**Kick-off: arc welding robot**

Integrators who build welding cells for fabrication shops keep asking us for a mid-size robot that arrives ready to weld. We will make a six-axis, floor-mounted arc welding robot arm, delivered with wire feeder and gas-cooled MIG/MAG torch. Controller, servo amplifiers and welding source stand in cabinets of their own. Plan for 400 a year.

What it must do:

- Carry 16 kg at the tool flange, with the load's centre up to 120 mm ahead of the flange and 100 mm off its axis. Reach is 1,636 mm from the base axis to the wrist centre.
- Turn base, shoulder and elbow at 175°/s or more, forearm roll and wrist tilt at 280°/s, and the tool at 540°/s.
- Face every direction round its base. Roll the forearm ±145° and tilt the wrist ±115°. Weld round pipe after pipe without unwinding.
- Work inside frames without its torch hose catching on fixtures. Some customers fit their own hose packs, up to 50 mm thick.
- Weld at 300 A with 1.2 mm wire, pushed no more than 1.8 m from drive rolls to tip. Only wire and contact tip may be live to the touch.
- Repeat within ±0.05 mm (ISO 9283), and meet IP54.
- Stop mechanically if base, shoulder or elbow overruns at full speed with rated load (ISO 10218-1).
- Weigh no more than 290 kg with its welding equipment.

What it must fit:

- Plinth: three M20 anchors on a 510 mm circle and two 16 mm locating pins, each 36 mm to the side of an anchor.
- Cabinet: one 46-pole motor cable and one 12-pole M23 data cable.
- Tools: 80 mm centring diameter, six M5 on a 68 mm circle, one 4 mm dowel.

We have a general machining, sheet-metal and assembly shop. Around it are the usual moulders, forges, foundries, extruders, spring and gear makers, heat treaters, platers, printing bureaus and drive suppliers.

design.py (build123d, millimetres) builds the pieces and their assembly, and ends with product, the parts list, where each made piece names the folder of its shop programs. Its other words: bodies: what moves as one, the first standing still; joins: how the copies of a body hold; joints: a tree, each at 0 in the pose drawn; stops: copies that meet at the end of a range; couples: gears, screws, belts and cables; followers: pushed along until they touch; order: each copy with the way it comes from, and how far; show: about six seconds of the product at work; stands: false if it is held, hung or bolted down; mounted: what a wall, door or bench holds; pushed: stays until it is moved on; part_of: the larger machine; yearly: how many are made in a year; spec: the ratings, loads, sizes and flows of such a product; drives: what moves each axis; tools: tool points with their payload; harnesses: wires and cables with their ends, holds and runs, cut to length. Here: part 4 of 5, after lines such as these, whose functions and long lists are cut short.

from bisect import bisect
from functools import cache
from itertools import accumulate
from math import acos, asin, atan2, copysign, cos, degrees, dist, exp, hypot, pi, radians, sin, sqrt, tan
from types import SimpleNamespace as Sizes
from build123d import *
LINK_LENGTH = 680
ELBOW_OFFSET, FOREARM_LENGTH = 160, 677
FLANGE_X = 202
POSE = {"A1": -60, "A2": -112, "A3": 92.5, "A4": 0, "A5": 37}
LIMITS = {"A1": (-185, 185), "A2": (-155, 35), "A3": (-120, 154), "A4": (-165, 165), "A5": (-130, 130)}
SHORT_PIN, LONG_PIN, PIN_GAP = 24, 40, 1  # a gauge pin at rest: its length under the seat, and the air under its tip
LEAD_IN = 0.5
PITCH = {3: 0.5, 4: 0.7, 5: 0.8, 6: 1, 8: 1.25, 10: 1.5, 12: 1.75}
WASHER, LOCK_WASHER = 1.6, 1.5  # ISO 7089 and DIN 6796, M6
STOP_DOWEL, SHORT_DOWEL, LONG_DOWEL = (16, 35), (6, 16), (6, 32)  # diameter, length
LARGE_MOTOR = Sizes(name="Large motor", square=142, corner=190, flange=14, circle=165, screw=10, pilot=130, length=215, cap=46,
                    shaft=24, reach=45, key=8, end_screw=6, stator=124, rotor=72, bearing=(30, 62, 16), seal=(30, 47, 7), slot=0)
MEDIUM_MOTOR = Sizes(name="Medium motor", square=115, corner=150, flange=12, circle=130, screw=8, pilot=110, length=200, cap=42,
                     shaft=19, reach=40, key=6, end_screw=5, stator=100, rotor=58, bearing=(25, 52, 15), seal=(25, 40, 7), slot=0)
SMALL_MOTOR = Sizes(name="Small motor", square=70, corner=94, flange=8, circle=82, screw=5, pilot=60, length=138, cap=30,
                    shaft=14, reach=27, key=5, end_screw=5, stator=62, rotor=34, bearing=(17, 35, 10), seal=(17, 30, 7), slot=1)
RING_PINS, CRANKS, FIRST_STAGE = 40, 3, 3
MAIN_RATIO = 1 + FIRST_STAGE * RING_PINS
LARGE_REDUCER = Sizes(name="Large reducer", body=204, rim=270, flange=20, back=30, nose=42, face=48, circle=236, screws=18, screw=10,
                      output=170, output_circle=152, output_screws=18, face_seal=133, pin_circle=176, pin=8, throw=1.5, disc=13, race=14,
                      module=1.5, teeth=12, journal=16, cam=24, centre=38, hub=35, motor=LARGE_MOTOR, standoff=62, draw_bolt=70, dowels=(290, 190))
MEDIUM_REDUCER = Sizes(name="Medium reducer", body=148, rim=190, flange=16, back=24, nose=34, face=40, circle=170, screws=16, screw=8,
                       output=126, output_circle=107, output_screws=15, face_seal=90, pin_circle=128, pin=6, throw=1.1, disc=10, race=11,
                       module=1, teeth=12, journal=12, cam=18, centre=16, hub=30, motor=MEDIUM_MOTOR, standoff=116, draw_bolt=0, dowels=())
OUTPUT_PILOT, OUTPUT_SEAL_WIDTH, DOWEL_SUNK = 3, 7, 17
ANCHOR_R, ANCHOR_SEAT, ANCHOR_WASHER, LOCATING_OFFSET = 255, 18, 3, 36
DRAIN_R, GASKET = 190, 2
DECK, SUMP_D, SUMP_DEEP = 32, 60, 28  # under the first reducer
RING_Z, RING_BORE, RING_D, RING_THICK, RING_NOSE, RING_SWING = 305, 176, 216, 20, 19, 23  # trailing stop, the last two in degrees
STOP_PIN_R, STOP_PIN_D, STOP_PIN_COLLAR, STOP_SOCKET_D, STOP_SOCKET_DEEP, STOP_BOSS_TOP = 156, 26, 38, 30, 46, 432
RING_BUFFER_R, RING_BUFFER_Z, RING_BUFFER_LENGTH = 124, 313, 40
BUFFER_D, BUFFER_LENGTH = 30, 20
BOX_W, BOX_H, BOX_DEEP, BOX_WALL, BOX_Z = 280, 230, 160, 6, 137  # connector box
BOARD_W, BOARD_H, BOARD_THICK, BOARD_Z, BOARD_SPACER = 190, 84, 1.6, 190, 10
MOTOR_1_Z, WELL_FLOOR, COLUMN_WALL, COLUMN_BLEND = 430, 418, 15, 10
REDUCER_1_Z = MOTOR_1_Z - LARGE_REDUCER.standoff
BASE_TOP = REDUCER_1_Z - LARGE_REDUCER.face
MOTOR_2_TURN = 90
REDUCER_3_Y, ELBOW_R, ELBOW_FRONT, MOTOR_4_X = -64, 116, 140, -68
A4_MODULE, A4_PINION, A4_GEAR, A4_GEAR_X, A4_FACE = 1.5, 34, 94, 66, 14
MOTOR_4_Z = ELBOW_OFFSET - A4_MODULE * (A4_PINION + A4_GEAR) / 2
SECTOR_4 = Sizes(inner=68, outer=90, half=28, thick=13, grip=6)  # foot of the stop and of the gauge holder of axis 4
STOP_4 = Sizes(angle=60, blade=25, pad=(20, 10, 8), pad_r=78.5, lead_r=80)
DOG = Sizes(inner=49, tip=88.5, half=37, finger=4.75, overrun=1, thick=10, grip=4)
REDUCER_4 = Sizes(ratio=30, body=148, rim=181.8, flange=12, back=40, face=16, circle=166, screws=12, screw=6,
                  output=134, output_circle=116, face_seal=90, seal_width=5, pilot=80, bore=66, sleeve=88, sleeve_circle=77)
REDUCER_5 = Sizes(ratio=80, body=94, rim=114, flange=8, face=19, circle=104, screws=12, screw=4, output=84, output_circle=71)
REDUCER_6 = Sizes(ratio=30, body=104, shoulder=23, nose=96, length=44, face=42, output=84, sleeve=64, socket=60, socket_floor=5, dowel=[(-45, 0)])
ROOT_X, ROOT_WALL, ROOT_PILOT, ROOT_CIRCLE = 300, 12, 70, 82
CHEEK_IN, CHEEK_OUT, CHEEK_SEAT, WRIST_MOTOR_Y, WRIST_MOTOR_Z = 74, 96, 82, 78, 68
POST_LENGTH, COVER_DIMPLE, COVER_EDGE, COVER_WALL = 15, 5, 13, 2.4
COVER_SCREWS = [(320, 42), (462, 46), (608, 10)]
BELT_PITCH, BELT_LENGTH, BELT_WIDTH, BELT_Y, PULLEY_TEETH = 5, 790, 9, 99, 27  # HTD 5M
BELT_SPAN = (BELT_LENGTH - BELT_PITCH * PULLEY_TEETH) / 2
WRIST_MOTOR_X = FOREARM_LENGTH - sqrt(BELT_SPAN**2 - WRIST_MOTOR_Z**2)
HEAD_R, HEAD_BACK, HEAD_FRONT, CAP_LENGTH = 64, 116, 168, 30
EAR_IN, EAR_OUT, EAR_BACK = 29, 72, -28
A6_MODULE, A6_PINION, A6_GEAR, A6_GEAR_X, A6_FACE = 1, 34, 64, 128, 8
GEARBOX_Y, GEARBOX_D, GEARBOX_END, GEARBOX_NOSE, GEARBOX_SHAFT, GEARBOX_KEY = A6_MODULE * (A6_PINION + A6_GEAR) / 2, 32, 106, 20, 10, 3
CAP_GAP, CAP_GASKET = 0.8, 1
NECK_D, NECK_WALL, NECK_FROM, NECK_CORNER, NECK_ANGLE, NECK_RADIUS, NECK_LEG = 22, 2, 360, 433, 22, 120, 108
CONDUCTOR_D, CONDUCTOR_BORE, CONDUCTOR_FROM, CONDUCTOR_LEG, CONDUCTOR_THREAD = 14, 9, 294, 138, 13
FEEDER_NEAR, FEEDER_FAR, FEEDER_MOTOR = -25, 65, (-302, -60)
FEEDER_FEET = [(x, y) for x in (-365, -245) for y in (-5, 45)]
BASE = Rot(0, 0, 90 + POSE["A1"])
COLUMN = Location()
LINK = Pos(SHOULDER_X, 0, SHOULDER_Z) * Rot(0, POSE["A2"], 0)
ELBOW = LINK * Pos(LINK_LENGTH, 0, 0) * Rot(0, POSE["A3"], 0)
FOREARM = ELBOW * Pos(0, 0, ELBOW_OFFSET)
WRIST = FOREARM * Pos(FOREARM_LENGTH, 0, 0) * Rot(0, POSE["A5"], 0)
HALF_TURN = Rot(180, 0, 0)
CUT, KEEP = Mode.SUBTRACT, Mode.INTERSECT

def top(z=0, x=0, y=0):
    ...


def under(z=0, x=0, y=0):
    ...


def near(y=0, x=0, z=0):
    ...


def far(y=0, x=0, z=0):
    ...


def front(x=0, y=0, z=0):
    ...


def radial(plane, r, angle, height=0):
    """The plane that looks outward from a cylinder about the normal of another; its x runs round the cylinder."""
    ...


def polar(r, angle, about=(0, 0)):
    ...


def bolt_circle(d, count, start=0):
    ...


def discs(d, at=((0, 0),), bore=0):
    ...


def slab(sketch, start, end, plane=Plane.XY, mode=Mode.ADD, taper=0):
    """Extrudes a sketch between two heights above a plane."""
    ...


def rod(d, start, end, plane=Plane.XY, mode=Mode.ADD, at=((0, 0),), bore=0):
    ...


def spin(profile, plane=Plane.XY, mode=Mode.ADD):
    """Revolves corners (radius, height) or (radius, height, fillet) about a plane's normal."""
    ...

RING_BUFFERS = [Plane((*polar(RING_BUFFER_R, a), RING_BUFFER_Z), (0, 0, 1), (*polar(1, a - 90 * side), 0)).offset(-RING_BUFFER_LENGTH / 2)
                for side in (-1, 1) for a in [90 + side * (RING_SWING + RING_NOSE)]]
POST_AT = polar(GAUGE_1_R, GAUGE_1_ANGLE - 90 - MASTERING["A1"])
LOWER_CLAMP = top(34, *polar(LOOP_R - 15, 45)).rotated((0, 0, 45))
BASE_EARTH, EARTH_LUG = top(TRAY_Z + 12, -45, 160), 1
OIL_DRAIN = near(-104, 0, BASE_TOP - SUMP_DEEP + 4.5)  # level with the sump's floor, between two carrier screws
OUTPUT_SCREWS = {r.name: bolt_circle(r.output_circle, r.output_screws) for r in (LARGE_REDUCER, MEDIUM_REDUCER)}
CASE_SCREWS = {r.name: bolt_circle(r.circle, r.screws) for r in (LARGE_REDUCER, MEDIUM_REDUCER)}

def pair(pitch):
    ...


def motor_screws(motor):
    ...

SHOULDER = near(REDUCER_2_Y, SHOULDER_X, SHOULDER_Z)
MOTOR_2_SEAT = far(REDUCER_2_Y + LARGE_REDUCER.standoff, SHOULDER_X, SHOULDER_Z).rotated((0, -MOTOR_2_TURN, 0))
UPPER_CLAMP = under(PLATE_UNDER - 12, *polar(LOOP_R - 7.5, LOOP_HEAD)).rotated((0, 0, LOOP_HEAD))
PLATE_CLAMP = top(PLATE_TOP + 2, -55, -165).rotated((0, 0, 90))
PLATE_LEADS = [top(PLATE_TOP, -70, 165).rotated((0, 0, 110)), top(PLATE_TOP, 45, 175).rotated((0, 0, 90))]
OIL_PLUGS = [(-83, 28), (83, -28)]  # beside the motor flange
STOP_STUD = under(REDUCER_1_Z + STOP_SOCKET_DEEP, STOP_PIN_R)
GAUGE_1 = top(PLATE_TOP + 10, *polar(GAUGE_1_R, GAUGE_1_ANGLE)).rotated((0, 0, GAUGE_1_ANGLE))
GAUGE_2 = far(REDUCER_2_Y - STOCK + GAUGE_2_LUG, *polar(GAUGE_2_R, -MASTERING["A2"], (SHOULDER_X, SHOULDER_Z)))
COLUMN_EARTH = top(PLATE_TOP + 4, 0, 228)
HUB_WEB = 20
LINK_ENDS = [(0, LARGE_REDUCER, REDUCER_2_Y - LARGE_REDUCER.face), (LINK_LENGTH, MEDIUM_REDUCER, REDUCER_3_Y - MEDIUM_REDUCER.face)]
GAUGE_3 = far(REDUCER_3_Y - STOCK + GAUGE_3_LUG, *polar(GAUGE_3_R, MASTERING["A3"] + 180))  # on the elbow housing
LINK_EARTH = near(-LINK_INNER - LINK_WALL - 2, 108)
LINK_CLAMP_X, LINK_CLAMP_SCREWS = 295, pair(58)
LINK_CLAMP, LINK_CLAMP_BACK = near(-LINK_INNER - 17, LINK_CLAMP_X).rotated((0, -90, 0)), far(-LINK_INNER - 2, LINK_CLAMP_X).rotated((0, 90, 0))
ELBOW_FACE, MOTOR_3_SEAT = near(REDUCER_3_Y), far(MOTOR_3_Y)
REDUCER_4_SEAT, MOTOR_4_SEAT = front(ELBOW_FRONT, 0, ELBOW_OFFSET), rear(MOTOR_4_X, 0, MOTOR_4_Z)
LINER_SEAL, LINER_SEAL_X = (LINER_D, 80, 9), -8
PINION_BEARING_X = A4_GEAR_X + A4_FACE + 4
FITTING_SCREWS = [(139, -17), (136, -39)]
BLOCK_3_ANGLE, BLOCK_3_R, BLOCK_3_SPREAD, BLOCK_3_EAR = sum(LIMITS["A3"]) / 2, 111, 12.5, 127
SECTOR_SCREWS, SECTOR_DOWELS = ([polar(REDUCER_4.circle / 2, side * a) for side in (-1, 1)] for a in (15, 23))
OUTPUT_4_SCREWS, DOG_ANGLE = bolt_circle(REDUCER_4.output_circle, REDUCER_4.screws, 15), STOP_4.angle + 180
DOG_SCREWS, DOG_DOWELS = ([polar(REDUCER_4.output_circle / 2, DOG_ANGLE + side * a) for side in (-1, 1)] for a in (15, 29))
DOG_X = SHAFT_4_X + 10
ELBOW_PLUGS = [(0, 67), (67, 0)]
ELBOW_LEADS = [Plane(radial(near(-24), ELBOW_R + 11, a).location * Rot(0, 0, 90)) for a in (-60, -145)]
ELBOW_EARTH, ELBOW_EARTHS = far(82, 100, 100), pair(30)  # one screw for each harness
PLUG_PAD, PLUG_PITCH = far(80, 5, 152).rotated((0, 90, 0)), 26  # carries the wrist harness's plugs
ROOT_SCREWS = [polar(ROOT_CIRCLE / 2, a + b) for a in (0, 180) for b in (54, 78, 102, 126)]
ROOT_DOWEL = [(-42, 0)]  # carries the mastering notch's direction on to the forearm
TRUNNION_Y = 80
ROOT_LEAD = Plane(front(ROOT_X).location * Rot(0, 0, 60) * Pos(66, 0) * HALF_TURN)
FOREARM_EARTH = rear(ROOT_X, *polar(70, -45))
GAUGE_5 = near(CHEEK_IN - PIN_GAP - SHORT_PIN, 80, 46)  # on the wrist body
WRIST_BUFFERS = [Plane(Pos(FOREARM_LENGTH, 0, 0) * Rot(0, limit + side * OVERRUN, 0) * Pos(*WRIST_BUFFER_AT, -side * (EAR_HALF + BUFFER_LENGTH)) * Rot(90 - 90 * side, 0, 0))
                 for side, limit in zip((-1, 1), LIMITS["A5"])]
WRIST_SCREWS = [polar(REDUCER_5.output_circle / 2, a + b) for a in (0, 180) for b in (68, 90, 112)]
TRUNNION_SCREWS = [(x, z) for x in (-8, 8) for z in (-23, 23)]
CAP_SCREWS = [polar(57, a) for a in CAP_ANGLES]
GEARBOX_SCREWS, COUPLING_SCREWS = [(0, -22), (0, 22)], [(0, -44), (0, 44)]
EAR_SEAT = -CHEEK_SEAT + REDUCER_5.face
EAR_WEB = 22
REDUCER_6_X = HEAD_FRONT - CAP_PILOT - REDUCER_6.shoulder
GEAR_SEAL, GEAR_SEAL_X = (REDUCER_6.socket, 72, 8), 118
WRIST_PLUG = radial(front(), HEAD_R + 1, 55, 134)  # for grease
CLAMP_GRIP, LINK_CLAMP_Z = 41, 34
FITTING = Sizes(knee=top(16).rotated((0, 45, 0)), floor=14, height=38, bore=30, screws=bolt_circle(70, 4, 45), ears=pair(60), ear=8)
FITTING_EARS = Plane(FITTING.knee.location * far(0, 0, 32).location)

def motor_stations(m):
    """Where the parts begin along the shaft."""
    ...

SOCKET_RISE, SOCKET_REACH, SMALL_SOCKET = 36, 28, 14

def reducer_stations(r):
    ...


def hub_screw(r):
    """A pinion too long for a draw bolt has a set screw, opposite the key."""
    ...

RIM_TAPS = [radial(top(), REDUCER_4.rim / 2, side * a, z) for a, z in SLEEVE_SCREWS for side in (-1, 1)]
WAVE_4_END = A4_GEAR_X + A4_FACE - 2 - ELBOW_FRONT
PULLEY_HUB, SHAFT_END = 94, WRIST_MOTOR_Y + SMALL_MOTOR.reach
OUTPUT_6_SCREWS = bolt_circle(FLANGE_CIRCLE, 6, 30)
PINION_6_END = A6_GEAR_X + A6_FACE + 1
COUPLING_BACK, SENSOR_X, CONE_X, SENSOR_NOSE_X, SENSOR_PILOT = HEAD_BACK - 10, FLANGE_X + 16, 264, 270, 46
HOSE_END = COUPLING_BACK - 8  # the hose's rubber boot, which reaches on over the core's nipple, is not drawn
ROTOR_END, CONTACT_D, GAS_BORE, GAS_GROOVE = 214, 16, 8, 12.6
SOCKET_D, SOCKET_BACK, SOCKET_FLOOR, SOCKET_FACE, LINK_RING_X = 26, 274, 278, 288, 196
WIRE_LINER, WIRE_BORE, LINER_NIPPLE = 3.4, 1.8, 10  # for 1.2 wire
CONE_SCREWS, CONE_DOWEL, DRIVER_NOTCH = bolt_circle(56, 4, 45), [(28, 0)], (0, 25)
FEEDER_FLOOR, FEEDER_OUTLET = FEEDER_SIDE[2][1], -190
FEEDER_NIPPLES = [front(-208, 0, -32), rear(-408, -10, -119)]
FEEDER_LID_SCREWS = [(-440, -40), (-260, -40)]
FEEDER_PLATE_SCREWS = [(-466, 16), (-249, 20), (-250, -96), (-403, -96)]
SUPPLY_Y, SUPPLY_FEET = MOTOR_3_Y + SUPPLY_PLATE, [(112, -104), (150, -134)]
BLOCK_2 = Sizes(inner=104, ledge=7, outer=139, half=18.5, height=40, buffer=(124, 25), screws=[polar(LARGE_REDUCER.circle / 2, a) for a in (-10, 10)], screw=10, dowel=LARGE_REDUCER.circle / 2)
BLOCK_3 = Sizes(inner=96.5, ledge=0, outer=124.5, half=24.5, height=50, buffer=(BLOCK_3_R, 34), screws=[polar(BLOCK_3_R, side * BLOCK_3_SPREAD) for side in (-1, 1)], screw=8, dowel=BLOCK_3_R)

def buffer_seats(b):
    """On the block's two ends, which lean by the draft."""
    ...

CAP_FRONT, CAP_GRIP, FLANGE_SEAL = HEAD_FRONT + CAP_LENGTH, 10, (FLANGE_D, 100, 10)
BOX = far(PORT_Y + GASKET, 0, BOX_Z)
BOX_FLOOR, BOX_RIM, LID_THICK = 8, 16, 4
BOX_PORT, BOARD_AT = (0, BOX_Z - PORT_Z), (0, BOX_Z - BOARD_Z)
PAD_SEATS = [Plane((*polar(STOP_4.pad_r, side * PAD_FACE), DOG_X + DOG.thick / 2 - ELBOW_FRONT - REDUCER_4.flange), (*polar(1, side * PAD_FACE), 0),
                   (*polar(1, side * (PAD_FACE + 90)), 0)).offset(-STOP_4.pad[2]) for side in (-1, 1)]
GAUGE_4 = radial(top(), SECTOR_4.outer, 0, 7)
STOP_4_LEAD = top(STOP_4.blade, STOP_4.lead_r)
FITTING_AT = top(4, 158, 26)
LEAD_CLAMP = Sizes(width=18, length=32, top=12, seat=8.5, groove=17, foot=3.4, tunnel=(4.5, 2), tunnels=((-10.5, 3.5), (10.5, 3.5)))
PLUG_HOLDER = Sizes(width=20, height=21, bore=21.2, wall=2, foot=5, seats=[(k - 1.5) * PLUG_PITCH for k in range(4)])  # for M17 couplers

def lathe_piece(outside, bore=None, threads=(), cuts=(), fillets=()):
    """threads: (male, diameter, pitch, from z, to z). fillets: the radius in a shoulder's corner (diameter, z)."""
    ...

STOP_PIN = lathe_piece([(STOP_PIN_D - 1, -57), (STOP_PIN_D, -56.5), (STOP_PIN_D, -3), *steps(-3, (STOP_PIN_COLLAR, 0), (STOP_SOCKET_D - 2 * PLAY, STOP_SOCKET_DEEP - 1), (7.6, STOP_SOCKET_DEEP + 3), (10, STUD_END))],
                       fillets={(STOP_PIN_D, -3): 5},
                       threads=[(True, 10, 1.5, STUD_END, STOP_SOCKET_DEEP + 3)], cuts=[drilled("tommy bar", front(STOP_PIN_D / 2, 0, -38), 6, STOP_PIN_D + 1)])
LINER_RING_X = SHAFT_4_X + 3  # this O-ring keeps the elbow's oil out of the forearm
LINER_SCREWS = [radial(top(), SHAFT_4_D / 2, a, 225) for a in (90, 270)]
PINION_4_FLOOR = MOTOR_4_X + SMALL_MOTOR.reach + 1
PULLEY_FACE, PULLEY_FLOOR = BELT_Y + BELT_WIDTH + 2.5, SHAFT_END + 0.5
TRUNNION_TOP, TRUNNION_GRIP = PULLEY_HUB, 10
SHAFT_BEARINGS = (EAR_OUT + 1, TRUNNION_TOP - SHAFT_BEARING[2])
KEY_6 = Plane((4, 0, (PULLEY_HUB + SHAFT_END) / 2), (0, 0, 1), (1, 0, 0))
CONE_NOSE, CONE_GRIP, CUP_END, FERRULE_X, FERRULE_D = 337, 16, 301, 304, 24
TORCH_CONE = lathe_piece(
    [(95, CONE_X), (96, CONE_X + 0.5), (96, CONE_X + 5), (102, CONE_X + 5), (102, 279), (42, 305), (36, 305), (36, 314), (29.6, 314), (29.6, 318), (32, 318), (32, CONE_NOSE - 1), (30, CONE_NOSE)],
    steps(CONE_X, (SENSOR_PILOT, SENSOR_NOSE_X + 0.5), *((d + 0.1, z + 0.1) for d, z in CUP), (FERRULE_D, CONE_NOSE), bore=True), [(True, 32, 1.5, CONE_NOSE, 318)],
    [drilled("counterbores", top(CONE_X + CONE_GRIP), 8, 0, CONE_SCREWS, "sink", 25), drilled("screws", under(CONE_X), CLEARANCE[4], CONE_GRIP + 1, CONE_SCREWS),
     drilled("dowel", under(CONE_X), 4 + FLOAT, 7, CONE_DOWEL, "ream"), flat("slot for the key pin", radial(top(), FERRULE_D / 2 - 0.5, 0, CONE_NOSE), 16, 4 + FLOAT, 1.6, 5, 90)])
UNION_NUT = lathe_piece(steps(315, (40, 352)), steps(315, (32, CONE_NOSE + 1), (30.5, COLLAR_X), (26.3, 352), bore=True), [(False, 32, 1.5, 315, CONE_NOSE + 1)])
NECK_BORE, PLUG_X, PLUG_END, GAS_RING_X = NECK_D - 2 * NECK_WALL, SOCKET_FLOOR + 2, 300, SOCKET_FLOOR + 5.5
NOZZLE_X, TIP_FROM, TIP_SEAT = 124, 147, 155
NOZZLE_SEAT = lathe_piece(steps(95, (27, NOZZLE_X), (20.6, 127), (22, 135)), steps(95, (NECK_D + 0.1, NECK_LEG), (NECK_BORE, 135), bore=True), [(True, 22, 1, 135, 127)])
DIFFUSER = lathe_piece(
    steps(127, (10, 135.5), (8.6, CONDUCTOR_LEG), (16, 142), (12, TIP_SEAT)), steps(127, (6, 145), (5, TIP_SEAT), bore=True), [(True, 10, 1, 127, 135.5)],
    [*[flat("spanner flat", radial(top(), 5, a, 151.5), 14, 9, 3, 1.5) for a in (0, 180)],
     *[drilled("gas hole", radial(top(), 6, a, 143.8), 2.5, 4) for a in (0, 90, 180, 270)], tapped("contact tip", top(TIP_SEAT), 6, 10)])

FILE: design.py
CONTACT_TIP = lathe_piece(  # M6 x 28, for 1.2 wire
    [(5, TIP_FROM), (6, TIP_FROM + LEAD_IN), (6, 153.5), (4.6, 153.5), (4.6, TIP_SEAT), (8, TIP_SEAT), (8, 169), (5, 175)],
    [(4, TIP_FROM), (1.4, TIP_FROM + 1.3), (1.4, 175)], [(True, 6, 1, TIP_FROM, 153.5)])
GAS_NOZZLE = lathe_piece([(24.4, NOZZLE_X), (25, NOZZLE_X + 0.3), (25, 146), (20, 176)],
                         [(23, NOZZLE_X), (22, NOZZLE_X + LEAD_IN), (22, 137), (21, 137), (21, 148), (16, 165), (16, 176)], [(False, 22, 1, NOZZLE_X, 137)])


def neck_path(start, leg):
    with BuildLine(Plane.XZ) as path:
        FilletPolyline((start, 0), (NECK_CORNER, 0), polar(leg, -NECK_ANGLE, (NECK_CORNER, 0)), radius=NECK_RADIUS)
    return path.line


def neck_tube(d, bore, start, leg):
    sweep((front(start) * discs(d, bore=bore)).faces(), neck_path(start, leg))


def make_torch_neck():
    """The dead outer tube. It is brazed up, slid over conductor and insulation while all are straight, and then bent with them."""
    with BuildPart() as neck:
        neck_tube(NECK_D, NECK_BORE, NECK_FROM, NECK_LEG)
    return neck.part


def make_neck_insulation():
    with BuildPart() as sleeving:
        neck_tube(NECK_BORE - 0.1, CONDUCTOR_D + 0.1, FERRULE_X, NECK_LEG)
    return sleeving.part


LEG = Plane(Pos(NECK_CORNER, 0, 0) * Rot(0, NECK_ANGLE, 0) * front().location)


def make_neck_conductor():
    with BuildPart() as conductor:
        neck_tube(CONDUCTOR_D, CONDUCTOR_BORE, CONDUCTOR_FROM, CONDUCTOR_LEG)
        rod(10, CONDUCTOR_LEG - CONDUCTOR_THREAD, CONDUCTOR_LEG + 1, LEG, CUT)
    return conductor.part


def make_neck_liner():
    """A funnel takes the wire from the coupling's liner, 0.8 away, and it runs on to the tip. Gas passes through the holes in the collar."""
    mouth = SOCKET_FLOOR + 0.3
    with BuildPart() as liner:
        neck_tube(WIRE_LINER, WIRE_BORE, PLUG_X, TIP_FROM)
        slab(discs(CONTACT_D - 0.2) - discs(3.8, bolt_circle(8, 4)), mouth, PLUG_X, front())
        spin([(0, mouth), (WIRE_LINER / 2, mouth), (WIRE_BORE / 2, PLUG_X), (0, PLUG_X)], front(), CUT)
    return liner.part


# ================================================================ List of pieces
ORANGE, BLACK = "#e87816 paint", "#1d1d1f paint"
# The foundry delivers the aluminium castings in temper T6, as their casting step orders; the 42CrMo4 bar is bought quenched and tempered
A356, AL6061, STEEL = "aluminium A356", "aluminium 6061-T6", "alloy steel 42CrMo4"
PLATE_STEEL = "mild steel S235"

PIECES = {name: {"folder": name.lower().replace(" ", "_"), "material": material, "finish": finish} for names, material, finish in [
    (["Base", "Shoulder buffer block"], "ductile iron", ORANGE),
    (["Column", "Link arm", "Elbow housing", "Forearm", "Wrist body", "Wrist cap", "Elbow buffer block"], A356, ORANGE),
    (["Connector box"], A356, BLACK),
    (["Right drum half", "Left drum half", "Box lid", "Upper sleeve half", "Lower sleeve half"], "aluminium 5052-H32", BLACK),
    (["Feeder bracket", "Conduit bracket", "Supply bracket"], PLATE_STEEL, BLACK),
    (["Seam strap", "Zero post"], PLATE_STEEL, "zinc steel"),
    (["Trailing ring", "Axis 4 stop", "Axis 4 dog", "Gauge holder"], "structural steel S355", "zinc steel"),
    (["Cover gasket"], "foam", "black rubber"),
    (["Lid gasket", "Port gasket", "Cap gasket"], "rubber NBR", "black rubber"),
    (["Resolver board"], "FR4", "green plastic"),
    (["Drive cover"], "ABS", "#4a4b50 plastic"),
    (["Lead clamp", "Plug holder"], "PA12", "black plastic"),
    (["Cable hood"], "PA12", "#c4c4cc plastic"),
    (["Clamp plate", "Hollow shaft", "Motor pulley", "Driven pulley", "Torch cone"], AL6061, "aluminium"),
    (["Stop pin", "Trunnion", "Axis 6 shaft", "Hollow flange"], STEEL, "blackened steel"),
    (["Seal tube", "Bearing spacer"], STEEL, "steel"),
    (["Axis 4 pinion", "Axis 4 gear", "Axis 6 pinion", "Axis 6 gear"], STEEL, "steel"),
    (["Bore liner"], "acetal (POM)", "black plastic"),
    (["Nut grip", "Insulating disc", "Socket insulator", "Thrust ring"], "phenolic laminate", "black plastic"),
    (["Union nut", "Neck ferrule"], "brass C360", "nickel"),
    (["Torch neck"], "brass C260", "nickel"),
    (["Neck plug"], "brass C360", "silver"),
    (["Nozzle seat", "Diffuser"], "brass C360", "brass"),
    (["Neck conductor", "Gas nozzle"], "copper", "copper"),
] for name in names}


def thread(d, start, end, plane=Plane.XY, at=((0, 0),), male=False, pitch=None):
    return [{"male": male, "d": d, "pitch": pitch or PITCH[d], "from": list(plane.from_local_coords((*p, start))), "to": list(plane.from_local_coords((*p, end)))} for p in at]


def buy(name, sold_as, finish="steel", grams=None, threads=None, material="steel C45"):
    PIECES[name] = {"bought": sold_as, "finish": finish, "material": material, **({"grams": grams} if grams else {}), **({"threads": threads} if threads else {})}


def buy_rubber(name, sold_as, threads=None, grams=None):
    buy(name, sold_as, "black rubber", grams, threads, "rubber NBR")


buy("Contact tip", "MIG contact tip M6 x 28 for 1.2 wire, CuCrZr", "copper", material="copper")
for name, shape in (("Stop pin", STOP_PIN), ("Torch cone", TORCH_CONE), ("Union nut", UNION_NUT), ("Diffuser", DIFFUSER),
                    ("Contact tip", CONTACT_TIP), ("Nozzle seat", NOZZLE_SEAT), ("Gas nozzle", GAS_NOZZLE)):
    PIECES[name]["threads"] = [t for male, d, pitch, start, end in shape.threads for t in thread(d, start, end, male=male, pitch=pitch)]
PIECES["Diffuser"]["threads"] += thread(6, TIP_SEAT, TIP_SEAT - 10)
PIECES["Neck conductor"]["threads"] = thread(10, CONDUCTOR_LEG, CONDUCTOR_LEG - CONDUCTOR_THREAD, LEG, pitch=1)
PIECES["Torch neck"]["set"] = PIECES["Neck conductor"]["set"] = True
PIECES["Column"]["threads"] = thread(10, 0, STOP_STUD.origin.Z - STOP_BOSS_TOP, STOP_STUD)

for m, rating, (housing, stator, rotor, brake, resolver, bearing) in (
        (LARGE_MOTOR, "3 kW, 10 Nm at 3000 rpm, 4500 rpm at most,", (2700, 4600, 3200, 1500, 250, 200)),
        (MEDIUM_MOTOR, "1.5 kW, 4.8 Nm at 3000 rpm, 4500 rpm at most,", (1500, 2500, 1800, 850, 180, 130)),
        (SMALL_MOTOR, "0.6 kW, 1.3 Nm at 4500 rpm, 6000 rpm at most,", (480, 620, 450, 230, 70, 40))):
    sold_as = f"AC servo motor 400 V {rating} with 24 V holding brake, resolver and oil-tight flange with FKM shaft seal"
    buy(m.name + " housing", sold_as, "#34353a paint", housing, material=AL6061)
    buy(m.name + " stator", sold_as, "copper", stator)
    buy(m.name + " rotor", sold_as, grams=rotor, threads=thread(m.end_screw, m.reach, m.reach - 18))
    buy(m.name + " brake", sold_as, "blackened steel", brake)
    buy(m.name + " resolver", sold_as, "copper", resolver)
    buy(m.name + " bearing", sold_as, grams=bearing)
    buy(m.name + " connector", sold_as, "nickel" if m is SMALL_MOTOR else "#34353a paint", 20 if m is SMALL_MOTOR else 70, material="zinc")
    buy_rubber(m.name + " O-ring", sold_as)
    buy(m.name + " shaft seal", sold_as, "black rubber", material="rubber FKM")
for r, rating in ((LARGE_REDUCER, 1570), (MEDIUM_REDUCER, 490)):
    sold_as = f"two-stage cycloidal reducer {MAIN_RATIO}:1, {rating} Nm, with main bearings and input pinion" + ", flange reamed for two dowels" * bool(r.dowels)
    buy(r.name + " case", sold_as, ORANGE)
    buy(r.name + " carrier", sold_as, threads=thread(r.screw, r.face, r.face - 2.3 * r.screw, at=OUTPUT_SCREWS[r.name]))
    for part in (" disc", " crank", " pinion", " bearing"):
        buy(r.name + part, sold_as, material="bearing steel 100Cr6")
    for part in (" seal", " case O-ring", " face O-ring"):
        buy_rubber(r.name + part, sold_as)
PIECES["Medium reducer pinion"]["threads"] = thread(6, 0, -5.5, hub_screw(MEDIUM_REDUCER))

sold_as = f"hollow strain wave reducer {REDUCER_4.ratio}:1, 100 Nm, with crossed roller bearing, flange drilled for four dowels"
buy("Reducer 4 case", sold_as, threads=[t for plane in RIM_TAPS for t in thread(4, 0, -9, plane)], grams=2300)
buy("Reducer 4 flexspline", sold_as, threads=thread(6, REDUCER_4.face, REDUCER_4.face - 13, at=OUTPUT_4_SCREWS))
buy("Reducer 4 wave generator", sold_as, threads=thread(4, WAVE_4_END, WAVE_4_END + 11, at=bolt_circle(REDUCER_4.sleeve_circle, 6)))
buy("Reducer 4 output bearing", sold_as)
buy("Reducer 4 input bearing", sold_as)
buy_rubber("Reducer 4 seal", sold_as)
buy_rubber("Reducer 4 O-ring", sold_as)
buy_rubber("Reducer 4 face O-ring", sold_as)
sold_as = f"flat strain wave reducer {REDUCER_5.ratio}:1, 63 Nm, with sealed crossed roller bearing"
buy("Reducer 5 case", sold_as)
buy("Reducer 5 flexspline", sold_as, threads=thread(5, REDUCER_5.face, REDUCER_5.face - 11, at=WRIST_SCREWS))
buy("Reducer 5 wave generator", sold_as, threads=thread(5, SHAFT_END - PULLEY_HUB, -2, under(CHEEK_SEAT - PULLEY_HUB)))
buy("Reducer 5 output bearing", sold_as)
buy("Reducer 5 input bearing", sold_as)
sold_as = f"large-bore strain wave reducer size 32, {REDUCER_6.ratio}:1, 30 Nm, 55 Nm peak, 3600 rpm at most, 1 arcmin, with crossed roller bearing"
buy("Reducer 6 case", sold_as)
buy("Reducer 6 flexspline", sold_as, threads=thread(4, REDUCER_6.face, REDUCER_6.face - 11, at=OUTPUT_6_SCREWS))
for part in ("wave generator", "output bearing", "input bearing"):
    buy("Reducer 6 " + part, sold_as)
buy("Reducer 6 seal", sold_as, "black rubber", material="rubber FKM")
for part, grams in (("case", 330), ("input", 15), ("output", 190)):
    buy("Angle gearbox " + part, f"sealed spiral bevel gearbox {GEARBOX_D} mm, 1:1, 1.5 Nm, 3 Nm peak, 6000 rpm, 200 N radial, 15 arcmin, splined hollow input", grams=grams)
PIECES["Angle gearbox output"]["threads"] = thread(5, PINION_6_END - 0.5, PINION_6_END - 13.5)
for part in (" inner ring", " outer ring"):
    buy("Trunnion bearing" + part, "ball bearing 61813-2RS, 65 x 85 x 10")
    buy("Shaft bearing" + part, "ball bearing 61903-2RZ C3, 17 x 30 x 7")
    PIECES["Pinion bearing" + part] = {"bought": "BEARING 6802"}

sold_as = "four-roll robot wire feeder 42 V 100 W, 350 A, in an insulating case with threaded inserts"
buy("Feeder case", sold_as, "#626368 plastic", 3700, thread(6, 0, 13, top(FEEDER_FLOOR), FEEDER_FEET) + thread(6, 0, -11, near(FEEDER_NEAR), FEEDER_PLATE_SCREWS)
    + [t for plane in FEEDER_NIPPLES for t in thread(12, 0, -9, plane, pitch=1)], "PA6-GF30")
buy("Feeder lid", sold_as, "#2a2a2c plastic", 300, thread(5, -4, -12, far(FEEDER_FAR), FEEDER_LID_SCREWS), "PC")
buy("Feeder roll", sold_as, grams=110)
buy("Feeder current bar", sold_as, "copper", material="copper")
buy("Feeder nipple", sold_as, "brass", 50, thread(12, 0, -8, male=True, pitch=1), "brass C360")
buy("Supply box", "welding media coupling box 400 A with 24 V gas valve", "#2a2a2c plastic", 600, thread(6, 0, -14, near(SUPPLY_Y), SUPPLY_FEET), "PA6-GF30")
sold_as = "rotary coupling for welding current 350 A, gas, wire and two signals, in an insulating housing"
for part, material, finish in (("stator", "PA6-GF30", "black plastic"), ("driver", "PA6-GF30", "black plastic"), ("core", "brass C360", "brass"), ("rotor", "brass C360", "brass")):
    buy("Rotary coupling " + part, sold_as, finish, material=material)
for part, material, finish in (("pin", "brass C360", "silver"), ("hose", "rubber EPDM", "black rubber"), ("socket", "brass C360", "silver")):
    buy("Power link " + part, "flexible coaxial torch power cable 70 mm2, 350 A, with crimped pin and socket", finish, 45 if part == "hose" else None, material=material)
buy("Collision sensor", "torch collision sensor with switch and bellows", "black paint", 450, thread(4, CONE_X, CONE_X - 12, at=CONE_SCREWS), AL6061)
buy("Neck insulation", "silicone glass-fibre insulating sleeving 14 x 2, 250 C", "white plastic", material="silicone")
buy("Nozzle insulator", "alumina ceramic tube 18 x 14 x 30", "white plastic", 11, material="ceramic")
buy_rubber("Bellows", PIECES["Collision sensor"]["bought"])
buy("Feeder insulator", "insulating spacer 20 x 6.4 x 12", "black plastic", material="PA6-GF30")
buy("Insulating bush", "insulating collar bush for M6, 8.6 x 7.5", "black plastic", material="PA6-GF30")
buy("Neck liner", "spiral torch neck liner 1.8 x 3.4 with funnelled collar, for 1.2 wire", material="spring steel")
buy("Coupling liner", "spiral wire liner 1.8 x 3.4 x 180 with M10 x 1 inlet nipple and centring nose", threads=thread(LINER_NIPPLE, HOSE_END, HOSE_END + 8, male=True, pitch=1), material="spring steel")
PIECES["Rotary coupling core"]["threads"] = thread(LINER_NIPPLE, HOSE_END, HOSE_END + 11, pitch=1)
PIECES["Neck liner"]["flexible"] = True
buy_rubber("Belt", f"toothed belt HTD {BELT_LENGTH}-5M-{BELT_WIDTH}")
# The buffers spring back from their drive's peak torque. An overrun at full speed crushes them against stops that hold, and they are renewed
for name, length in (("Buffer", BUFFER_LENGTH), ("Ring buffer", RING_BUFFER_LENGTH)):
    buy(name, f"polyurethane stop buffer {BUFFER_D} x {length}, 95 Shore A, on a steel plate with M8 stud", "black rubber", threads=thread(8, 0, -8, male=True), material="TPU")
buy("Stop pad", "polyurethane buffer pad {} x {} x {}, 95 Shore A".format(*STOP_4.pad), "black rubber", material="TPU")
buy_rubber("Liner seal", "radial shaft seal 63 x 80 x 9")
buy("Gear seal", "radial shaft seal 60 x 72 x 8, FKM", "black rubber", material="rubber FKM")
buy_rubber("Liner O-ring", "ORING 63x3")
buy("Gas O-ring", "ORING 12x2", "black rubber", material="rubber FKM")
buy_rubber("Flange seal", "radial shaft seal 80 x 100 x 10")
buy_rubber("Grommet", "slit cable grommet for a 26 hole")
for name, size in (("Loop clamp", 29), ("Conduit clamp", 32)):
    buy(name, f"base of a split conduit clamp NW{size}", "black plastic", material="PA6")
    buy(name + " cap", f"cap of a split conduit clamp NW{size}", "black plastic", material="PA6")
buy("Link clamp", "base of a split conduit holder NW32", "black plastic", material="PA6")
buy("Link clamp cap", "cap of a split conduit holder NW32, with M6 inserts", "black plastic", threads=thread(6, LINK_CLAMP_Z, LINK_CLAMP_Z + 14, at=LINK_CLAMP_SCREWS), material="PA6")
buy("Conduit fitting", "lower shell of a divisible 45 degree flange fitting NW32, with inserts", "black plastic",
    threads=thread(5, 0, 6, at=FITTING.screws[2:]) + thread(4, 0, -FITTING.ear, FITTING_EARS, FITTING.ears), material="PA6")
buy("Conduit fitting cap", "upper shell of a divisible 45 degree flange fitting NW32, with inserts", "black plastic", threads=thread(5, 0, 6, at=FITTING.screws[:2]), material="PA6")
buy("Lock washer", "conical spring washer DIN 6796 M6", "zinc steel", material="spring steel")
buy("Motor socket", "heavy-duty connector 24B, 46 poles 16 A 500 V, with screen clamps, in an EMC bulkhead housing", "grey paint", 320, material="aluminium A380")
buy("Data socket", "M23 flange socket, 12 poles", "nickel", 60, material="zinc")
buy("Oil plug", "screw plug M10 with sealing ring", "zinc steel", threads=thread(10, 0, -10, male=True))
buy("Drain plug", "magnetic taper screw plug M10, DIN 906", "zinc steel", threads=thread(10, 0, -8, male=True))
for name, pin in (("Gauge cartridge", SHORT_PIN), ("Long gauge cartridge", LONG_PIN)):
    buy(name, f"mastering gauge cartridge M8 with cap and sprung pin {pin}", "zinc steel", threads=thread(8, 0, -8, male=True))
buy("Cover post", f"hexagon spacer M5 x {POST_LENGTH}, male and female", "zinc steel", threads=thread(5, 0, -7, male=True) + thread(5, POST_LENGTH, POST_LENGTH - 11))
buy("Board spacer", "hexagon spacer M3 x 10, male and female", "brass", threads=thread(3, 0, -5, male=True) + thread(3, BOARD_SPACER, BOARD_SPACER - 7))
buy("End washer", "washer DIN 440 5.5 x 18 x 2", "zinc steel")
buy("Key", "parallel key DIN 6885 5 x 5 x 9")
PIECES["Clinch nut"] = {"bought": "CLINCH M6"}
PIECES["Washer"] = {"bought": "ISO7089 M6", "finish": "zinc steel"}
PIECES["Small washer"] = {"bought": "ISO7089 M5", "finish": "zinc steel"}
PIECES["Dowel"] = {"bought": "ISO2338 4x12"}
buy("Stop dowel", "hardened dowel pin ISO 8734 {} m6 x {}".format(*STOP_DOWEL))
for name, size in (("Short dowel", SHORT_DOWEL), ("Long dowel", LONG_DOWEL)):
    PIECES[name] = {"bought": "ISO2338 {}x{}".format(*size)}
PIECES["Key pin"] = {"bought": "ISO2338 4x6"}
PIECES["Anchor washer"] = {"bought": "ISO7089 M20", "finish": "zinc steel"}
buy("Anchor bolt", "hexagon foundation bolt M20, drawn down to the floor", "zinc steel", threads=thread(20, 0, -ANCHOR_SEAT - ANCHOR_WASHER, male=True, pitch=2.5))
PIECES["Anchor bolt"]["hosted"] = True

# ================================================================ Where each copy sits, and the order of assembly
PLACES, JOINS, JOINTS, COUPLES, DRIVE_PARTS, SOCKETS, EARTH_POINTS = {}, [], [], [], {}, {}, {}
BODIES = {name: [] for name in ("base", "column", "link arm", "elbow", "forearm", "wrist", "flange")}


def fit(piece, on, *spots):
    """Adds copies of a piece to a body, and gives their names."""
    known = PLACES.setdefault(piece, [])
    names = [f"{piece}-{len(known) + k + 1}" for k in range(len(spots))]
    known += spots
    BODIES.setdefault(on, []).extend(names)
    return names


def point(frame, x=0, y=0, z=0):
    return [round(v, 4) for v in (frame * Pos(x, y, z)).position]


def way(frame, x=0, y=0, z=1):
    return [round(v, 6) for v in (frame * Pos(x, y, z)).position - frame.position]


def up(z):
    return Pos(0, 0, z)


def toward_oil(z, width):
    """A lip seal between z and z + width, with its lip and its open side toward the oil under it."""
    return up(z + width) * HALF_TURN


def put(names, frame, travel):
    """A step that brings copies in against the frame's z, or with it if travel is negative."""
    return {"put": names, "from": way(frame, z=copysign(1, travel)), "travel": abs(travel)}


def lay(piece, on, frame, travel=30, at=((0, 0),)):
    return put(fit(piece, on, *(frame * Pos(*p) for p in at)), frame, travel)


def group(name, first, *others):
    return {"group": name, "steps": [{"put": first}, *others]}


def screws(d, length, on, frame, at=((0, 0),), kind="Screw"):
    # All but the earth screws go in with medium threadlocker, which is not among the joins
    name = f"{kind} M{d}x{length}"
    standard, finish = {"Screw": (4762, "blackened steel"), "Painted screw": (4762, ORANGE), "Button screw": (7380, "zinc steel"), "Set screw": (4026, "blackened steel")}[kind]
    PIECES[name] = {"bought": f"ISO{standard} M{d}x{length}", "finish": finish}
    return lay(name, on, frame, length + 2, at)


def hinge(name, on, moves, frame, **more):
    if name in LIMITS:
        more["range"] = [limit - POSE[name] for limit in LIMITS[name]]
    JOINTS.append({"name": name, "type": "hinge", "on": on, "moves": moves, "at": point(frame), "axis": way(frame), **more})


def geared(name, on, frame, drive, between, **how):
    """A body of the same name that turns about the frame's z, and follows another joint."""
    hinge(name, on, name, frame)
    COUPLES.append({"follows": name, "drive": drive, "between": between, **how})


def bearing(name, shaft_body, seat_body, frame, shaft, housing=None):
    rings = fit(name + " inner ring", shaft_body, frame) + fit(name + " outer ring", seat_body, frame)
    JOINS.extend([ring, other, "press"] for ring, other in zip(rings, (shaft, housing)) if other)
    return rings


def dowel(on, frame, at, pressed_into, piece="Dowel", sunk=6):
    step = lay(piece, on, frame * up(-sunk), at=at)
    JOINS.extend([pin, pressed_into, "press"] for pin in step["put"])
    return step


def motor(axis, m, on, frame, swivel=0, rotor_turn=0):
    """The parts of one servo motor. The sockets stand on its -x side, or on a small motor on +x."""
    z, angle = motor_stations(m), 0 if m is SMALL_MOTOR else 180
    names = [n for part in (" housing", " stator", " brake", " resolver") for n in fit(m.name + part, on, frame)]
    names += fit(m.name + " bearing", on, *(frame * up(b) for b in z.bearings)) + fit(m.name + " O-ring", on, frame * up(1.3))
    names += fit(m.name + " shaft seal", on, frame * up(z.seal))
    for use, r, height in (("power", m.square / 2 - 1, 2 * m.cap - m.length - (14 if m is SMALL_MOTOR else 0)), ("signal", m.square / 2, m.cap / 2 + 2 - m.length)):
        spot = frame * radial(top(), r, angle, height).location * Rot(0, 0, swivel)
        (socket,) = fit(m.name + " connector", on, spot)
        SOCKETS[f"{use}{axis}"] = (socket, spot * (up(SMALL_SOCKET) if m is SMALL_MOTOR else front(SOCKET_REACH, 0, SOCKET_RISE).location), m)
        names.append(socket)
    names += fit(m.name + " rotor", f"rotor {axis}", frame * Rot(0, 0, rotor_turn))
    DRIVE_PARTS[f"A{axis}"] = [names[1], names[-1]]
    return names


def main_drive(axis, r, case_body, output_body, frame, output_frame, sense, motor_turn, swivel):
    """The parts of a cycloidal reducer, and the steps that fit its motor. sense: how the carrier turns about the frame's z as the axis rises."""
    z, m, joint, rotor = reducer_stations(r), r.motor, f"A{axis}", f"rotor {axis}"
    x, y, _ = way(frame.inverse() * output_frame, 1, 0, 0)
    turn = round(degrees(atan2(y, x)), 2)
    carried, crank_turn = frame * Rot(0, 0, turn), -RING_PINS * turn
    carrier, pinion = fit(r.name + " carrier", output_body, carried), fit(r.name + " pinion", rotor, frame * Rot(0, 0, MAIN_RATIO * turn))
    names = fit(r.name + " case", case_body, frame) + carrier + fit(r.name + " bearing", case_body, *(frame * up(b) for b in z.bearings))
    names += fit(r.name + " seal", case_body, frame * toward_oil(z.seal, OUTPUT_SEAL_WIDTH)) + fit(r.name + " case O-ring", case_body, frame * up(-7))
    names += fit(r.name + " face O-ring", output_body, frame * up(r.face - 0.8))
    geared(rotor, case_body, frame, joint, pinion + carrier, ratio=sense * MAIN_RATIO, unit=True)
    for k, centre in enumerate(z.cranks, 1):
        crank = fit(r.name + " crank", f"crank {axis}{k}", carried * Pos(*centre) * Rot(0, 0, crank_turn))
        geared(f"crank {axis}{k}", output_body, carried * Pos(*centre), rotor, crank + pinion, ratio=-RING_PINS / MAIN_RATIO, unit=True)
        names += crank
    for k, (side, start) in enumerate(zip((1, -1), z.discs), 1):
        middle = carried * Pos(*polar(side * r.throw, crank_turn), start + r.disc / 2)
        disc = fit(r.name + " disc", f"disc {axis}{k}", middle * Rot(0, 90 - 90 * side, 0))
        geared(f"disc {axis}{k}", f"crank {axis}2", middle * Pos(*z.cranks[1]), f"crank {axis}2", disc + BODIES[f"crank {axis}2"], ratio=-1, unit=True)
        names += disc
    flange = frame * up(-r.standoff) * Rot(0, 0, motor_turn)
    if r.draw_bolt:
        fixing = screws(m.end_screw, r.draw_bolt, rotor, frame * up(r.face - 3))
    else:
        fixing = screws(6, 6, rotor, on(frame * Rot(0, 0, MAIN_RATIO * turn), hub_screw(r)) * up(0.5), kind="Set screw")
    return names, [group(f"motor {axis}", motor(axis, m, case_body, flange, swivel, MAIN_RATIO * turn - motor_turn), put(pinion, frame, m.reach), fixing),
                   put([f"@motor {axis}"], frame, -r.standoff - r.face - 10),
                   screws(m.screw, 30 if m is LARGE_MOTOR else 25, case_body, flange * under(-m.flange).location, motor_screws(m))]


def on(frame, plane):
    return frame * plane.location


AXIS_1, AXIS_2, AXIS_3 = on(COLUMN, under(REDUCER_1_Z)), on(COLUMN, SHOULDER), on(ELBOW, ELBOW_FACE)
AXIS_4, AXIS_5, AXIS_6 = on(FOREARM, front()), on(WRIST, far()), on(WRIST, front())
hinge("A1", "base", "column", AXIS_1)
hinge("A2", "column", "link arm", AXIS_2 * HALF_TURN)
hinge("A3", "link arm", "elbow", AXIS_3 * HALF_TURN)
hinge("A4", "elbow", "forearm", AXIS_4 * up(ELBOW_FRONT))
hinge("A5", "forearm", "wrist", AXIS_5)
hinge("A6", "wrist", "flange", AXIS_6 * up(REDUCER_6_X + 35))


def lead_clamps(body, frame, planes):
    return [step for plane in planes for step in (lay("Lead clamp", body, on(frame, plane)), lay("Washer", body, on(frame, plane) * up(LEAD_CLAMP.foot), 15),
                                                  screws(6, 16, body, on(frame, plane) * up(LEAD_CLAMP.foot + WASHER), kind="Button screw"))]


def earth_screws(names, body, frame, at=((0, 0),)):
    """Each holds one lug, under a spring washer that is drawn flat."""
    washers, step = lay("Lock washer", body, frame * up(EARTH_LUG), 10, at), screws(6, 12, body, frame * up(EARTH_LUG + LOCK_WASHER), at)
    EARTH_POINTS.update({name: (screw, frame * Pos(*p)) for name, screw, p in zip(names, step["put"], at)})
    return washers, step

def base_and_column():
    r = LARGE_REDUCER
    reducer, motor_steps = main_drive(1, r, "column", "base", AXIS_1, BASE, -1, 0, 0)
    hinge("trailing stop", "base", "trailing stop", BASE * up(RING_Z), range=[-RING_SWING, RING_SWING])
    JOINS.append(["Zero post-1", "Base-1", "glue"])  # with retaining compound, for good: the drum comes off past it
    return [
        {"put": fit("Base", "base", BASE)}, *earth_screws(["base earth"], "base", on(BASE, BASE_EARTH)), *[lay("Ring buffer", "base", on(BASE, plane), 10) for plane in RING_BUFFERS],
        lay("Drain plug", "base", on(BASE, OIL_DRAIN) * up(-1), 20), lay("Trailing ring", "trailing stop", BASE * up(RING_Z)), lay("Zero post", "base", BASE, at=[POST_AT]), lay("Loop clamp", "base", on(BASE, LOWER_CLAMP)),
        group("column", fit("Column", "column", COLUMN), lay("Stop pin", "column", Pos(STOP_PIN_R, 0, REDUCER_1_Z), -70),
              put(reducer, AXIS_1, 40), screws(10, 40, "column", AXIS_1 * up(r.flange), CASE_SCREWS[r.name]), lay("Loop clamp", "column", UPPER_CLAMP.location)),
        put(["@column"], COLUMN, 60), screws(10, 50, "base", on(BASE, under(BASE_TOP - DECK)), OUTPUT_SCREWS[r.name]),
        lay("Oil plug", "column", up(MOTOR_1_Z), at=OIL_PLUGS), *motor_steps, lay("Conduit clamp", "column", PLATE_CLAMP.location),
        *lead_clamps("column", COLUMN, PLATE_LEADS), *earth_screws(["column earth"], "column", COLUMN_EARTH.location),
        lay("Gauge cartridge", "column", GAUGE_1.location), lay("Long gauge cartridge", "column", GAUGE_2.location, 45)]


def buffer_block(piece, b, body, frame, sides, length, stands_on):
    name = f"{piece} {len(PLACES.get(piece, [])) + 1}".lower()
    return [group(name, fit(piece, body, frame), *(lay("Buffer", body, on(frame, buffer_seats(b)[side]), 10) for side in sides)),
            dowel(body, frame, [(b.dowel, 0)], stands_on, "Stop dowel", DOWEL_SUNK), put(["@" + name], frame, 30), screws(b.screw, length, body, frame * up(b.height - b.screw), b.screws, "Painted screw")]


def into_link(piece):
    return {"put": fit(piece, "link arm", on(LINK, LINK_CLAMP)), "path": [way(LINK, 20 - LINK_CLAMP_X, 0, 0), way(LINK, 0, -110, 0)]}


def shoulder():
    r, blocks = LARGE_REDUCER, list(zip(LARGE_REDUCER.dowels, (1, 0)))
    reducer, motor_steps = main_drive(2, r, "column", "link arm", AXIS_2, LINK, -1, MOTOR_2_TURN, 180)
    free = [p for p in CASE_SCREWS[r.name] if all((Vector(p) - Vector(polar(r.circle / 2, a))).length > 30 for a, side in blocks)]
    return [
        put(reducer, AXIS_2, 80), screws(10, 40, "column", AXIS_2 * up(r.flange), free, "Painted screw"),
        *[step for a, side in blocks for step in buffer_block("Shoulder buffer block", BLOCK_2, "column", AXIS_2 * up(r.flange) * Rot(0, 0, a), [side], 70, reducer[0])],
        lay("Oil plug", "column", MOTOR_2_SEAT.location, at=OIL_PLUGS), *motor_steps,
        group("link arm", fit("Link arm", "link arm", LINK), into_link("Link clamp"), *earth_screws(["link earth"], "link arm", on(LINK, LINK_EARTH))), put(["@link arm"], AXIS_2, 60),
        screws(10, 40, "link arm", on(LINK, near(LINK_ENDS[0][2] - HUB_WEB)), OUTPUT_SCREWS[r.name], "Painted screw")]


FITTING_SEAT, PLUGS_AT = on(AXIS_3, FITTING_AT), on(ELBOW, PLUG_PAD)
REDUCER_4_AT = on(ELBOW, REDUCER_4_SEAT)
HOLDER_AT = REDUCER_4_AT * up(REDUCER_4.flange)
STOP_4_AT = HOLDER_AT * Rot(0, 0, STOP_4.angle)


def elbow():
    r, s, m, at = MEDIUM_REDUCER, REDUCER_4, SMALL_MOTOR, REDUCER_4_AT
    reducer, motor_steps = main_drive(3, r, "elbow", "link arm", AXIS_3, LINK, 1, 180, 0)
    wave, flexspline = fit("Reducer 4 wave generator", "gear 4", at), fit("Reducer 4 flexspline", "forearm", at)
    strain_wave = fit("Reducer 4 case", "elbow", at) + flexspline + wave + [
        name for part, z in (("output bearing", -6), ("input bearing", -s.back), ("O-ring", -14)) for name in fit("Reducer 4 " + part, "elbow", at * up(z))]
    strain_wave += fit("Reducer 4 seal", "elbow", at * toward_oil(7, s.seal_width)) + fit("Reducer 4 face O-ring", "forearm", at * up(s.face - 0.8))
    shaft = on(ELBOW, front(0, 0, MOTOR_4_Z))
    gear, pinion = fit("Axis 4 gear", "gear 4", AXIS_4), fit("Axis 4 pinion", "rotor 4", shaft * Rot(0, 0, 90))
    geared("gear 4", "elbow", at, "A4", wave + flexspline, ratio=-s.ratio, unit=True)
    geared("rotor 4", "elbow", shaft, "gear 4", pinion + gear, ratio=-A4_GEAR / A4_PINION)
    JOINS.extend([f"Stop pad-{k}", "Axis 4 stop-1", "glue"] for k in (1, 2))
    return [
        group("drive 4", strain_wave, put(gear, AXIS_4, -10), screws(4, 20, "gear 4", on(AXIS_4, under(A4_GEAR_X)), bolt_circle(s.sleeve_circle, 6))),
        group("motor 4", motor(4, m, "elbow", shaft * up(MOTOR_4_X), rotor_turn=90), put(pinion, shaft, 30), screws(5, 20, "rotor 4", shaft * up(PINION_4_FLOOR + 7)),
              put(bearing("Pinion bearing", "rotor 4", "elbow", shaft * up(PINION_BEARING_X + 1), pinion[0]), shaft, 10)),
        motor_steps[0],
        group("elbow", fit("Elbow housing", "elbow", ELBOW), put(reducer, AXIS_3, 40), screws(8, 30, "elbow", AXIS_3 * up(r.flange), CASE_SCREWS[r.name], "Painted screw"),
              *buffer_block("Elbow buffer block", BLOCK_3, "elbow", AXIS_3 * Rot(0, 0, BLOCK_3_ANGLE), [0, 1], 60, "Elbow housing-1"),
              put(["@drive 4"], AXIS_4, 90), screws(6, 25, "elbow", HOLDER_AT, bolt_circle(s.circle, s.screws, -15)[4:]),
              dowel("elbow", at, SECTOR_DOWELS, "Elbow housing-1", "Long dowel", 9), dowel("elbow", STOP_4_AT, SECTOR_DOWELS, "Reducer 4 case-1", "Short dowel", 8),
              *[step for piece, frame in (("Gauge holder", HOLDER_AT), ("Axis 4 stop", STOP_4_AT))
                for step in (lay(piece, "elbow", frame), screws(6, 30, "elbow", frame * up(SECTOR_4.grip), SECTOR_SCREWS))],
              *[lay("Stop pad", "elbow", on(STOP_4_AT, plane), 10) for plane in PAD_SEATS],
              put(["@motor 4"], shaft, -220), screws(5, 16, "elbow", on(shaft, under(MOTOR_4_X - m.flange)), motor_screws(m)),
              lay("Oil plug", "elbow", on(ELBOW, MOTOR_3_SEAT), at=ELBOW_PLUGS), *motor_steps[1:],
              lay("Long gauge cartridge", "elbow", on(ELBOW, GAUGE_3), 45), *lead_clamps("elbow", ELBOW, ELBOW_LEADS),
              *earth_screws(["wrist earth", "elbow earth"], "elbow", on(ELBOW, ELBOW_EARTH), ELBOW_EARTHS),
              lay("Plug holder", "elbow", PLUGS_AT), screws(5, 12, "elbow", PLUGS_AT * up(PLUG_HOLDER.foot), pair(PLUG_PITCH), "Button screw")),
        put(["@elbow"], AXIS_3, -60), screws(8, 35, "link arm", on(LINK, near(LINK_ENDS[1][2] - HUB_WEB, LINK_LENGTH)), OUTPUT_SCREWS[r.name], "Painted screw")]


def conduit_fitting():
    return [
        group("conduit fitting", fit("Conduit bracket", "elbow", AXIS_3), lay("Conduit fitting", "elbow", FITTING_SEAT), screws(5, 10, "elbow", on(FITTING_SEAT, under(-4)), FITTING.screws[:2])),
        put(["@conduit fitting"], AXIS_3, 60), screws(8, 16, "elbow", AXIS_3 * up(4), FITTING_SCREWS)]


def forearm():
    flange = AXIS_4 * up(DOG_X)
    JOINS.extend([["Liner seal-1", "Elbow housing-1", "press"], ["Seal tube-1", "Hollow shaft-1", "press"],
                  ["Liner O-ring-1", "Hollow shaft-1", "press"]])  # squeezed by a fifth in a closed groove
    return [
        group("hollow shaft", fit("Hollow shaft", "forearm", AXIS_4), lay("Liner O-ring", "forearm", AXIS_4 * up(LINER_RING_X), -10), lay("Seal tube", "forearm", AXIS_4, -40)),
        put(["@hollow shaft"], AXIS_4, 200), screws(6, 20, "forearm", flange, [p for p in OUTPUT_4_SCREWS if all(dist(p, q) > 1 for q in DOG_SCREWS)]),
        dowel("forearm", flange, DOG_DOWELS, "Hollow shaft-1", "Short dowel", 8),
        {"put": fit("Axis 4 dog", "forearm", flange), "path": [way(flange, z=20), way(flange, *polar(80, DOG_ANGLE), 0)]}, screws(6, 25, "forearm", flange * up(DOG.grip), DOG_SCREWS),
        lay("Liner seal", "elbow", AXIS_4 * up(LINER_SEAL_X - LINER_SEAL[2]), -60), lay("Gauge cartridge", "elbow", on(HOLDER_AT, GAUGE_4)), *lead_clamps("elbow", STOP_4_AT, [STOP_4_LEAD]),
        dowel("forearm", AXIS_4 * up(ROOT_X), ROOT_DOWEL, "Hollow shaft-1", "Short dowel", 8), lay("Bore liner", "forearm", AXIS_4, 130), *[screws(5, 8, "forearm", on(AXIS_4, plane) * up(-0.5), kind="Set screw") for plane in LINER_SCREWS],
        group("forearm", fit("Forearm", "forearm", FOREARM), *lead_clamps("forearm", FOREARM, [ROOT_LEAD]), *earth_screws(["forearm earth"], "forearm", on(FOREARM, FOREARM_EARTH)),
              *[lay("Buffer", "forearm", on(FOREARM, plane), 10) for plane in WRIST_BUFFERS]),
        put(["@forearm"], AXIS_4, 200), screws(6, 25, "forearm", AXIS_4 * up(ROOT_X + ROOT_WALL), ROOT_SCREWS)]


def wrist():
    s, at, gearbox = REDUCER_5, on(FOREARM, far(-CHEEK_SEAT, FOREARM_LENGTH)), on(WRIST, front(0, GEARBOX_Y))
    head, gear = AXIS_6 * up(REDUCER_6_X), fit("Axis 6 gear", "gear 6", AXIS_6)
    head_wave, head_output = fit("Reducer 6 wave generator", "gear 6", head), fit("Reducer 6 flexspline", "flange", head)
    head_reducer = fit("Reducer 6 case", "wrist", head) + head_output + head_wave + fit("Reducer 6 seal", "flange", head * up(26.5) * HALF_TURN)
    head_reducer += fit("Reducer 6 output bearing", "wrist", head * up(30)) + fit("Reducer 6 input bearing", "wrist", head * up(1))
    meshed = gearbox * Rot(0, 0, 180 / A6_PINION)
    output, pinion, bevel = fit("Angle gearbox output", "pinion 6", meshed), fit("Axis 6 pinion", "pinion 6", meshed), fit("Angle gearbox input", "shaft 6", gearbox)
    wave, flexspline = fit("Reducer 5 wave generator", "input 5", at), fit("Reducer 5 flexspline", "wrist", AXIS_5 * up(-CHEEK_SEAT))
    strain_wave = fit("Reducer 5 case", "forearm", at) + flexspline + wave + fit("Reducer 5 output bearing", "forearm", at * up(6))
    strain_wave += fit("Reducer 5 input bearing", "forearm", at * up(-9)) + fit("Reducer 5 input bearing", "wrist", at * up(7))
    geared("input 5", "forearm", at, "A5", wave + flexspline, ratio=-s.ratio, unit=True)
    geared("gear 6", "wrist", head, "A6", head_wave + head_output, ratio=-REDUCER_6.ratio, unit=True)
    geared("pinion 6", "wrist", gearbox, "gear 6", pinion + gear, ratio=-A6_GEAR / A6_PINION)
    # Turning axis 5 also turns this shaft against the wrist; the controller makes up for it, and the couples leave it out
    geared("shaft 6", "wrist", AXIS_5 * up(TRUNNION_Y), "pinion 6", bevel + output, ratio=1, unit=True)
    JOINS.extend([[*gear, *head_wave, "press"], ["Flange seal-1", "Wrist cap-1", "press"], ["Gear seal-1", "Wrist body-1", "press"]])
    coupling = [name for part, body in (("stator", "wrist"), ("core", "wrist"), ("rotor", "flange"), ("driver", "flange")) for name in fit("Rotary coupling " + part, body, AXIS_6)]
    shaft_bearing = lambda y: put(bearing("Shaft bearing", "shaft 6", "wrist", AXIS_5 * up(y), "Axis 6 shaft-1"), AXIS_5, 40)
    return [
        group("drive 6", head_reducer, put(gear, AXIS_6, -15), lay("Hollow flange", "flange", AXIS_6, 10), screws(4, 20, "flange", AXIS_6 * up(FLANGE_X - 5), OUTPUT_6_SCREWS)),
        group("wrist", fit("Wrist body", "wrist", WRIST), lay("Gear seal", "wrist", AXIS_6 * up(GEAR_SEAL_X), 60), dowel("wrist", head, REDUCER_6.dowel, "Wrist body-1"),
              put(fit("Angle gearbox case", "wrist", gearbox) + bevel + output, gearbox, -185), screws(4, 12, "wrist", on(gearbox, under(EAR_BACK - 5)), GEARBOX_SCREWS),
              put(pinion, gearbox, 50), lay("End washer", "pinion 6", gearbox * up(PINION_6_END), 40), screws(5, 12, "pinion 6", gearbox * up(PINION_6_END + 2), kind="Button screw"),
              put(["@drive 6"], AXIS_6, 60), lay("Cap gasket", "wrist", AXIS_6 * up(HEAD_FRONT + (CAP_GAP - CAP_GASKET) / 2), 40), put(fit("Wrist cap", "wrist", WRIST), AXIS_6, 40),
              screws(5, 20, "wrist", AXIS_6 * up(HEAD_FRONT + CAP_GRIP), CAP_SCREWS, "Painted screw"), lay("Flange seal", "wrist", on(AXIS_6, under(CAP_FRONT)), -20),
              put(coupling, AXIS_6, -280), screws(5, 20, "wrist", on(AXIS_6, under(COUPLING_BACK)), COUPLING_SCREWS),
              lay("Oil plug", "wrist", on(WRIST, WRIST_PLUG)), lay("Gauge cartridge", "wrist", on(WRIST, GAUGE_5))),
        put(["@wrist"], AXIS_4, 130), put(strain_wave, at, -40), screws(4, 16, "forearm", on(at, under(-s.flange)), bolt_circle(s.circle, s.screws)),
        screws(5, 30, "wrist", AXIS_5 * up(EAR_SEAT + EAR_WEB), WRIST_SCREWS),
        group("shaft 6", fit("Axis 6 shaft", "shaft 6", AXIS_5), shaft_bearing(SHAFT_BEARINGS[0]), lay("Bearing spacer", "shaft 6", AXIS_5, 35)),
        group("trunnion", fit("Trunnion", "wrist", AXIS_5), put(bearing("Trunnion bearing", "wrist", "forearm", AXIS_5 * up(TRUNNION_Y), "Trunnion-1"), AXIS_5, -25),
              put(["@shaft 6"], AXIS_5, -45), shaft_bearing(SHAFT_BEARINGS[1]), lay("Key", "shaft 6", on(AXIS_5, KEY_6), 12)),
        put(["@trunnion"], AXIS_5, 50), screws(5, 20, "wrist", AXIS_5 * up(EAR_OUT + TRUNNION_GRIP), TRUNNION_SCREWS)]


def belt_drive(axis, side, driven_body, driven_frame):
    m, cheek, rotor = SMALL_MOTOR, FOREARM * side, f"rotor {axis}"
    shaft = on(cheek, near(0, WRIST_MOTOR_X, WRIST_MOTOR_Z))
    parts = motor(axis, m, "forearm", shaft * up(WRIST_MOTOR_Y))
    pulleys = [lay("Motor pulley", rotor, shaft), lay("Driven pulley", driven_body, driven_frame)]
    belt = fit("Belt", "forearm", on(cheek, near(-BELT_Y, FOREARM_LENGTH)) * Rot(0, 0, 180 - degrees(asin(WRIST_MOTOR_Z / BELT_SPAN))))
    geared(rotor, "forearm", shaft * up(WRIST_MOTOR_Y), driven_body, [step["put"][0] for step in pulleys], belt=belt[0])
    return [
        put(parts, shaft, -220), screws(5, 20, "forearm", on(shaft, under(WRIST_MOTOR_Y - m.flange)), motor_screws(m)), *pulleys,
        *[step for body, frame in ((rotor, shaft), (driven_body, driven_frame))
          for step in (lay("End washer", body, frame * up(PULLEY_FLOOR)), screws(5, 12, body, frame * up(PULLEY_FLOOR + 2), kind="Button screw"))],
        {"put": belt, "in_place": "threaded"},  # laid over both pulleys, and tensioned by sliding the motor in its slots
        lay("Cover post", "forearm", on(cheek, near(-CHEEK_OUT)), at=COVER_SCREWS), lay("Cover gasket", "forearm", on(cheek, near(-CHEEK_OUT))),
        put(fit("Drive cover", "forearm", cheek), shaft, 30), screws(5, 10, "forearm", on(cheek, near(-CHEEK_OUT - POST_LENGTH - COVER_WALL)), COVER_SCREWS, "Button screw")]


BOX_AT = on(BASE, BOX)
BOARD = BOX_AT * Pos(*BOARD_AT, BOX_FLOOR + 8 + BOARD_SPACER)
LID = BOX_AT * up(BOX_DEEP + GASKET)
STAR = [f"box earth {k}" for k in range(1, 5)]
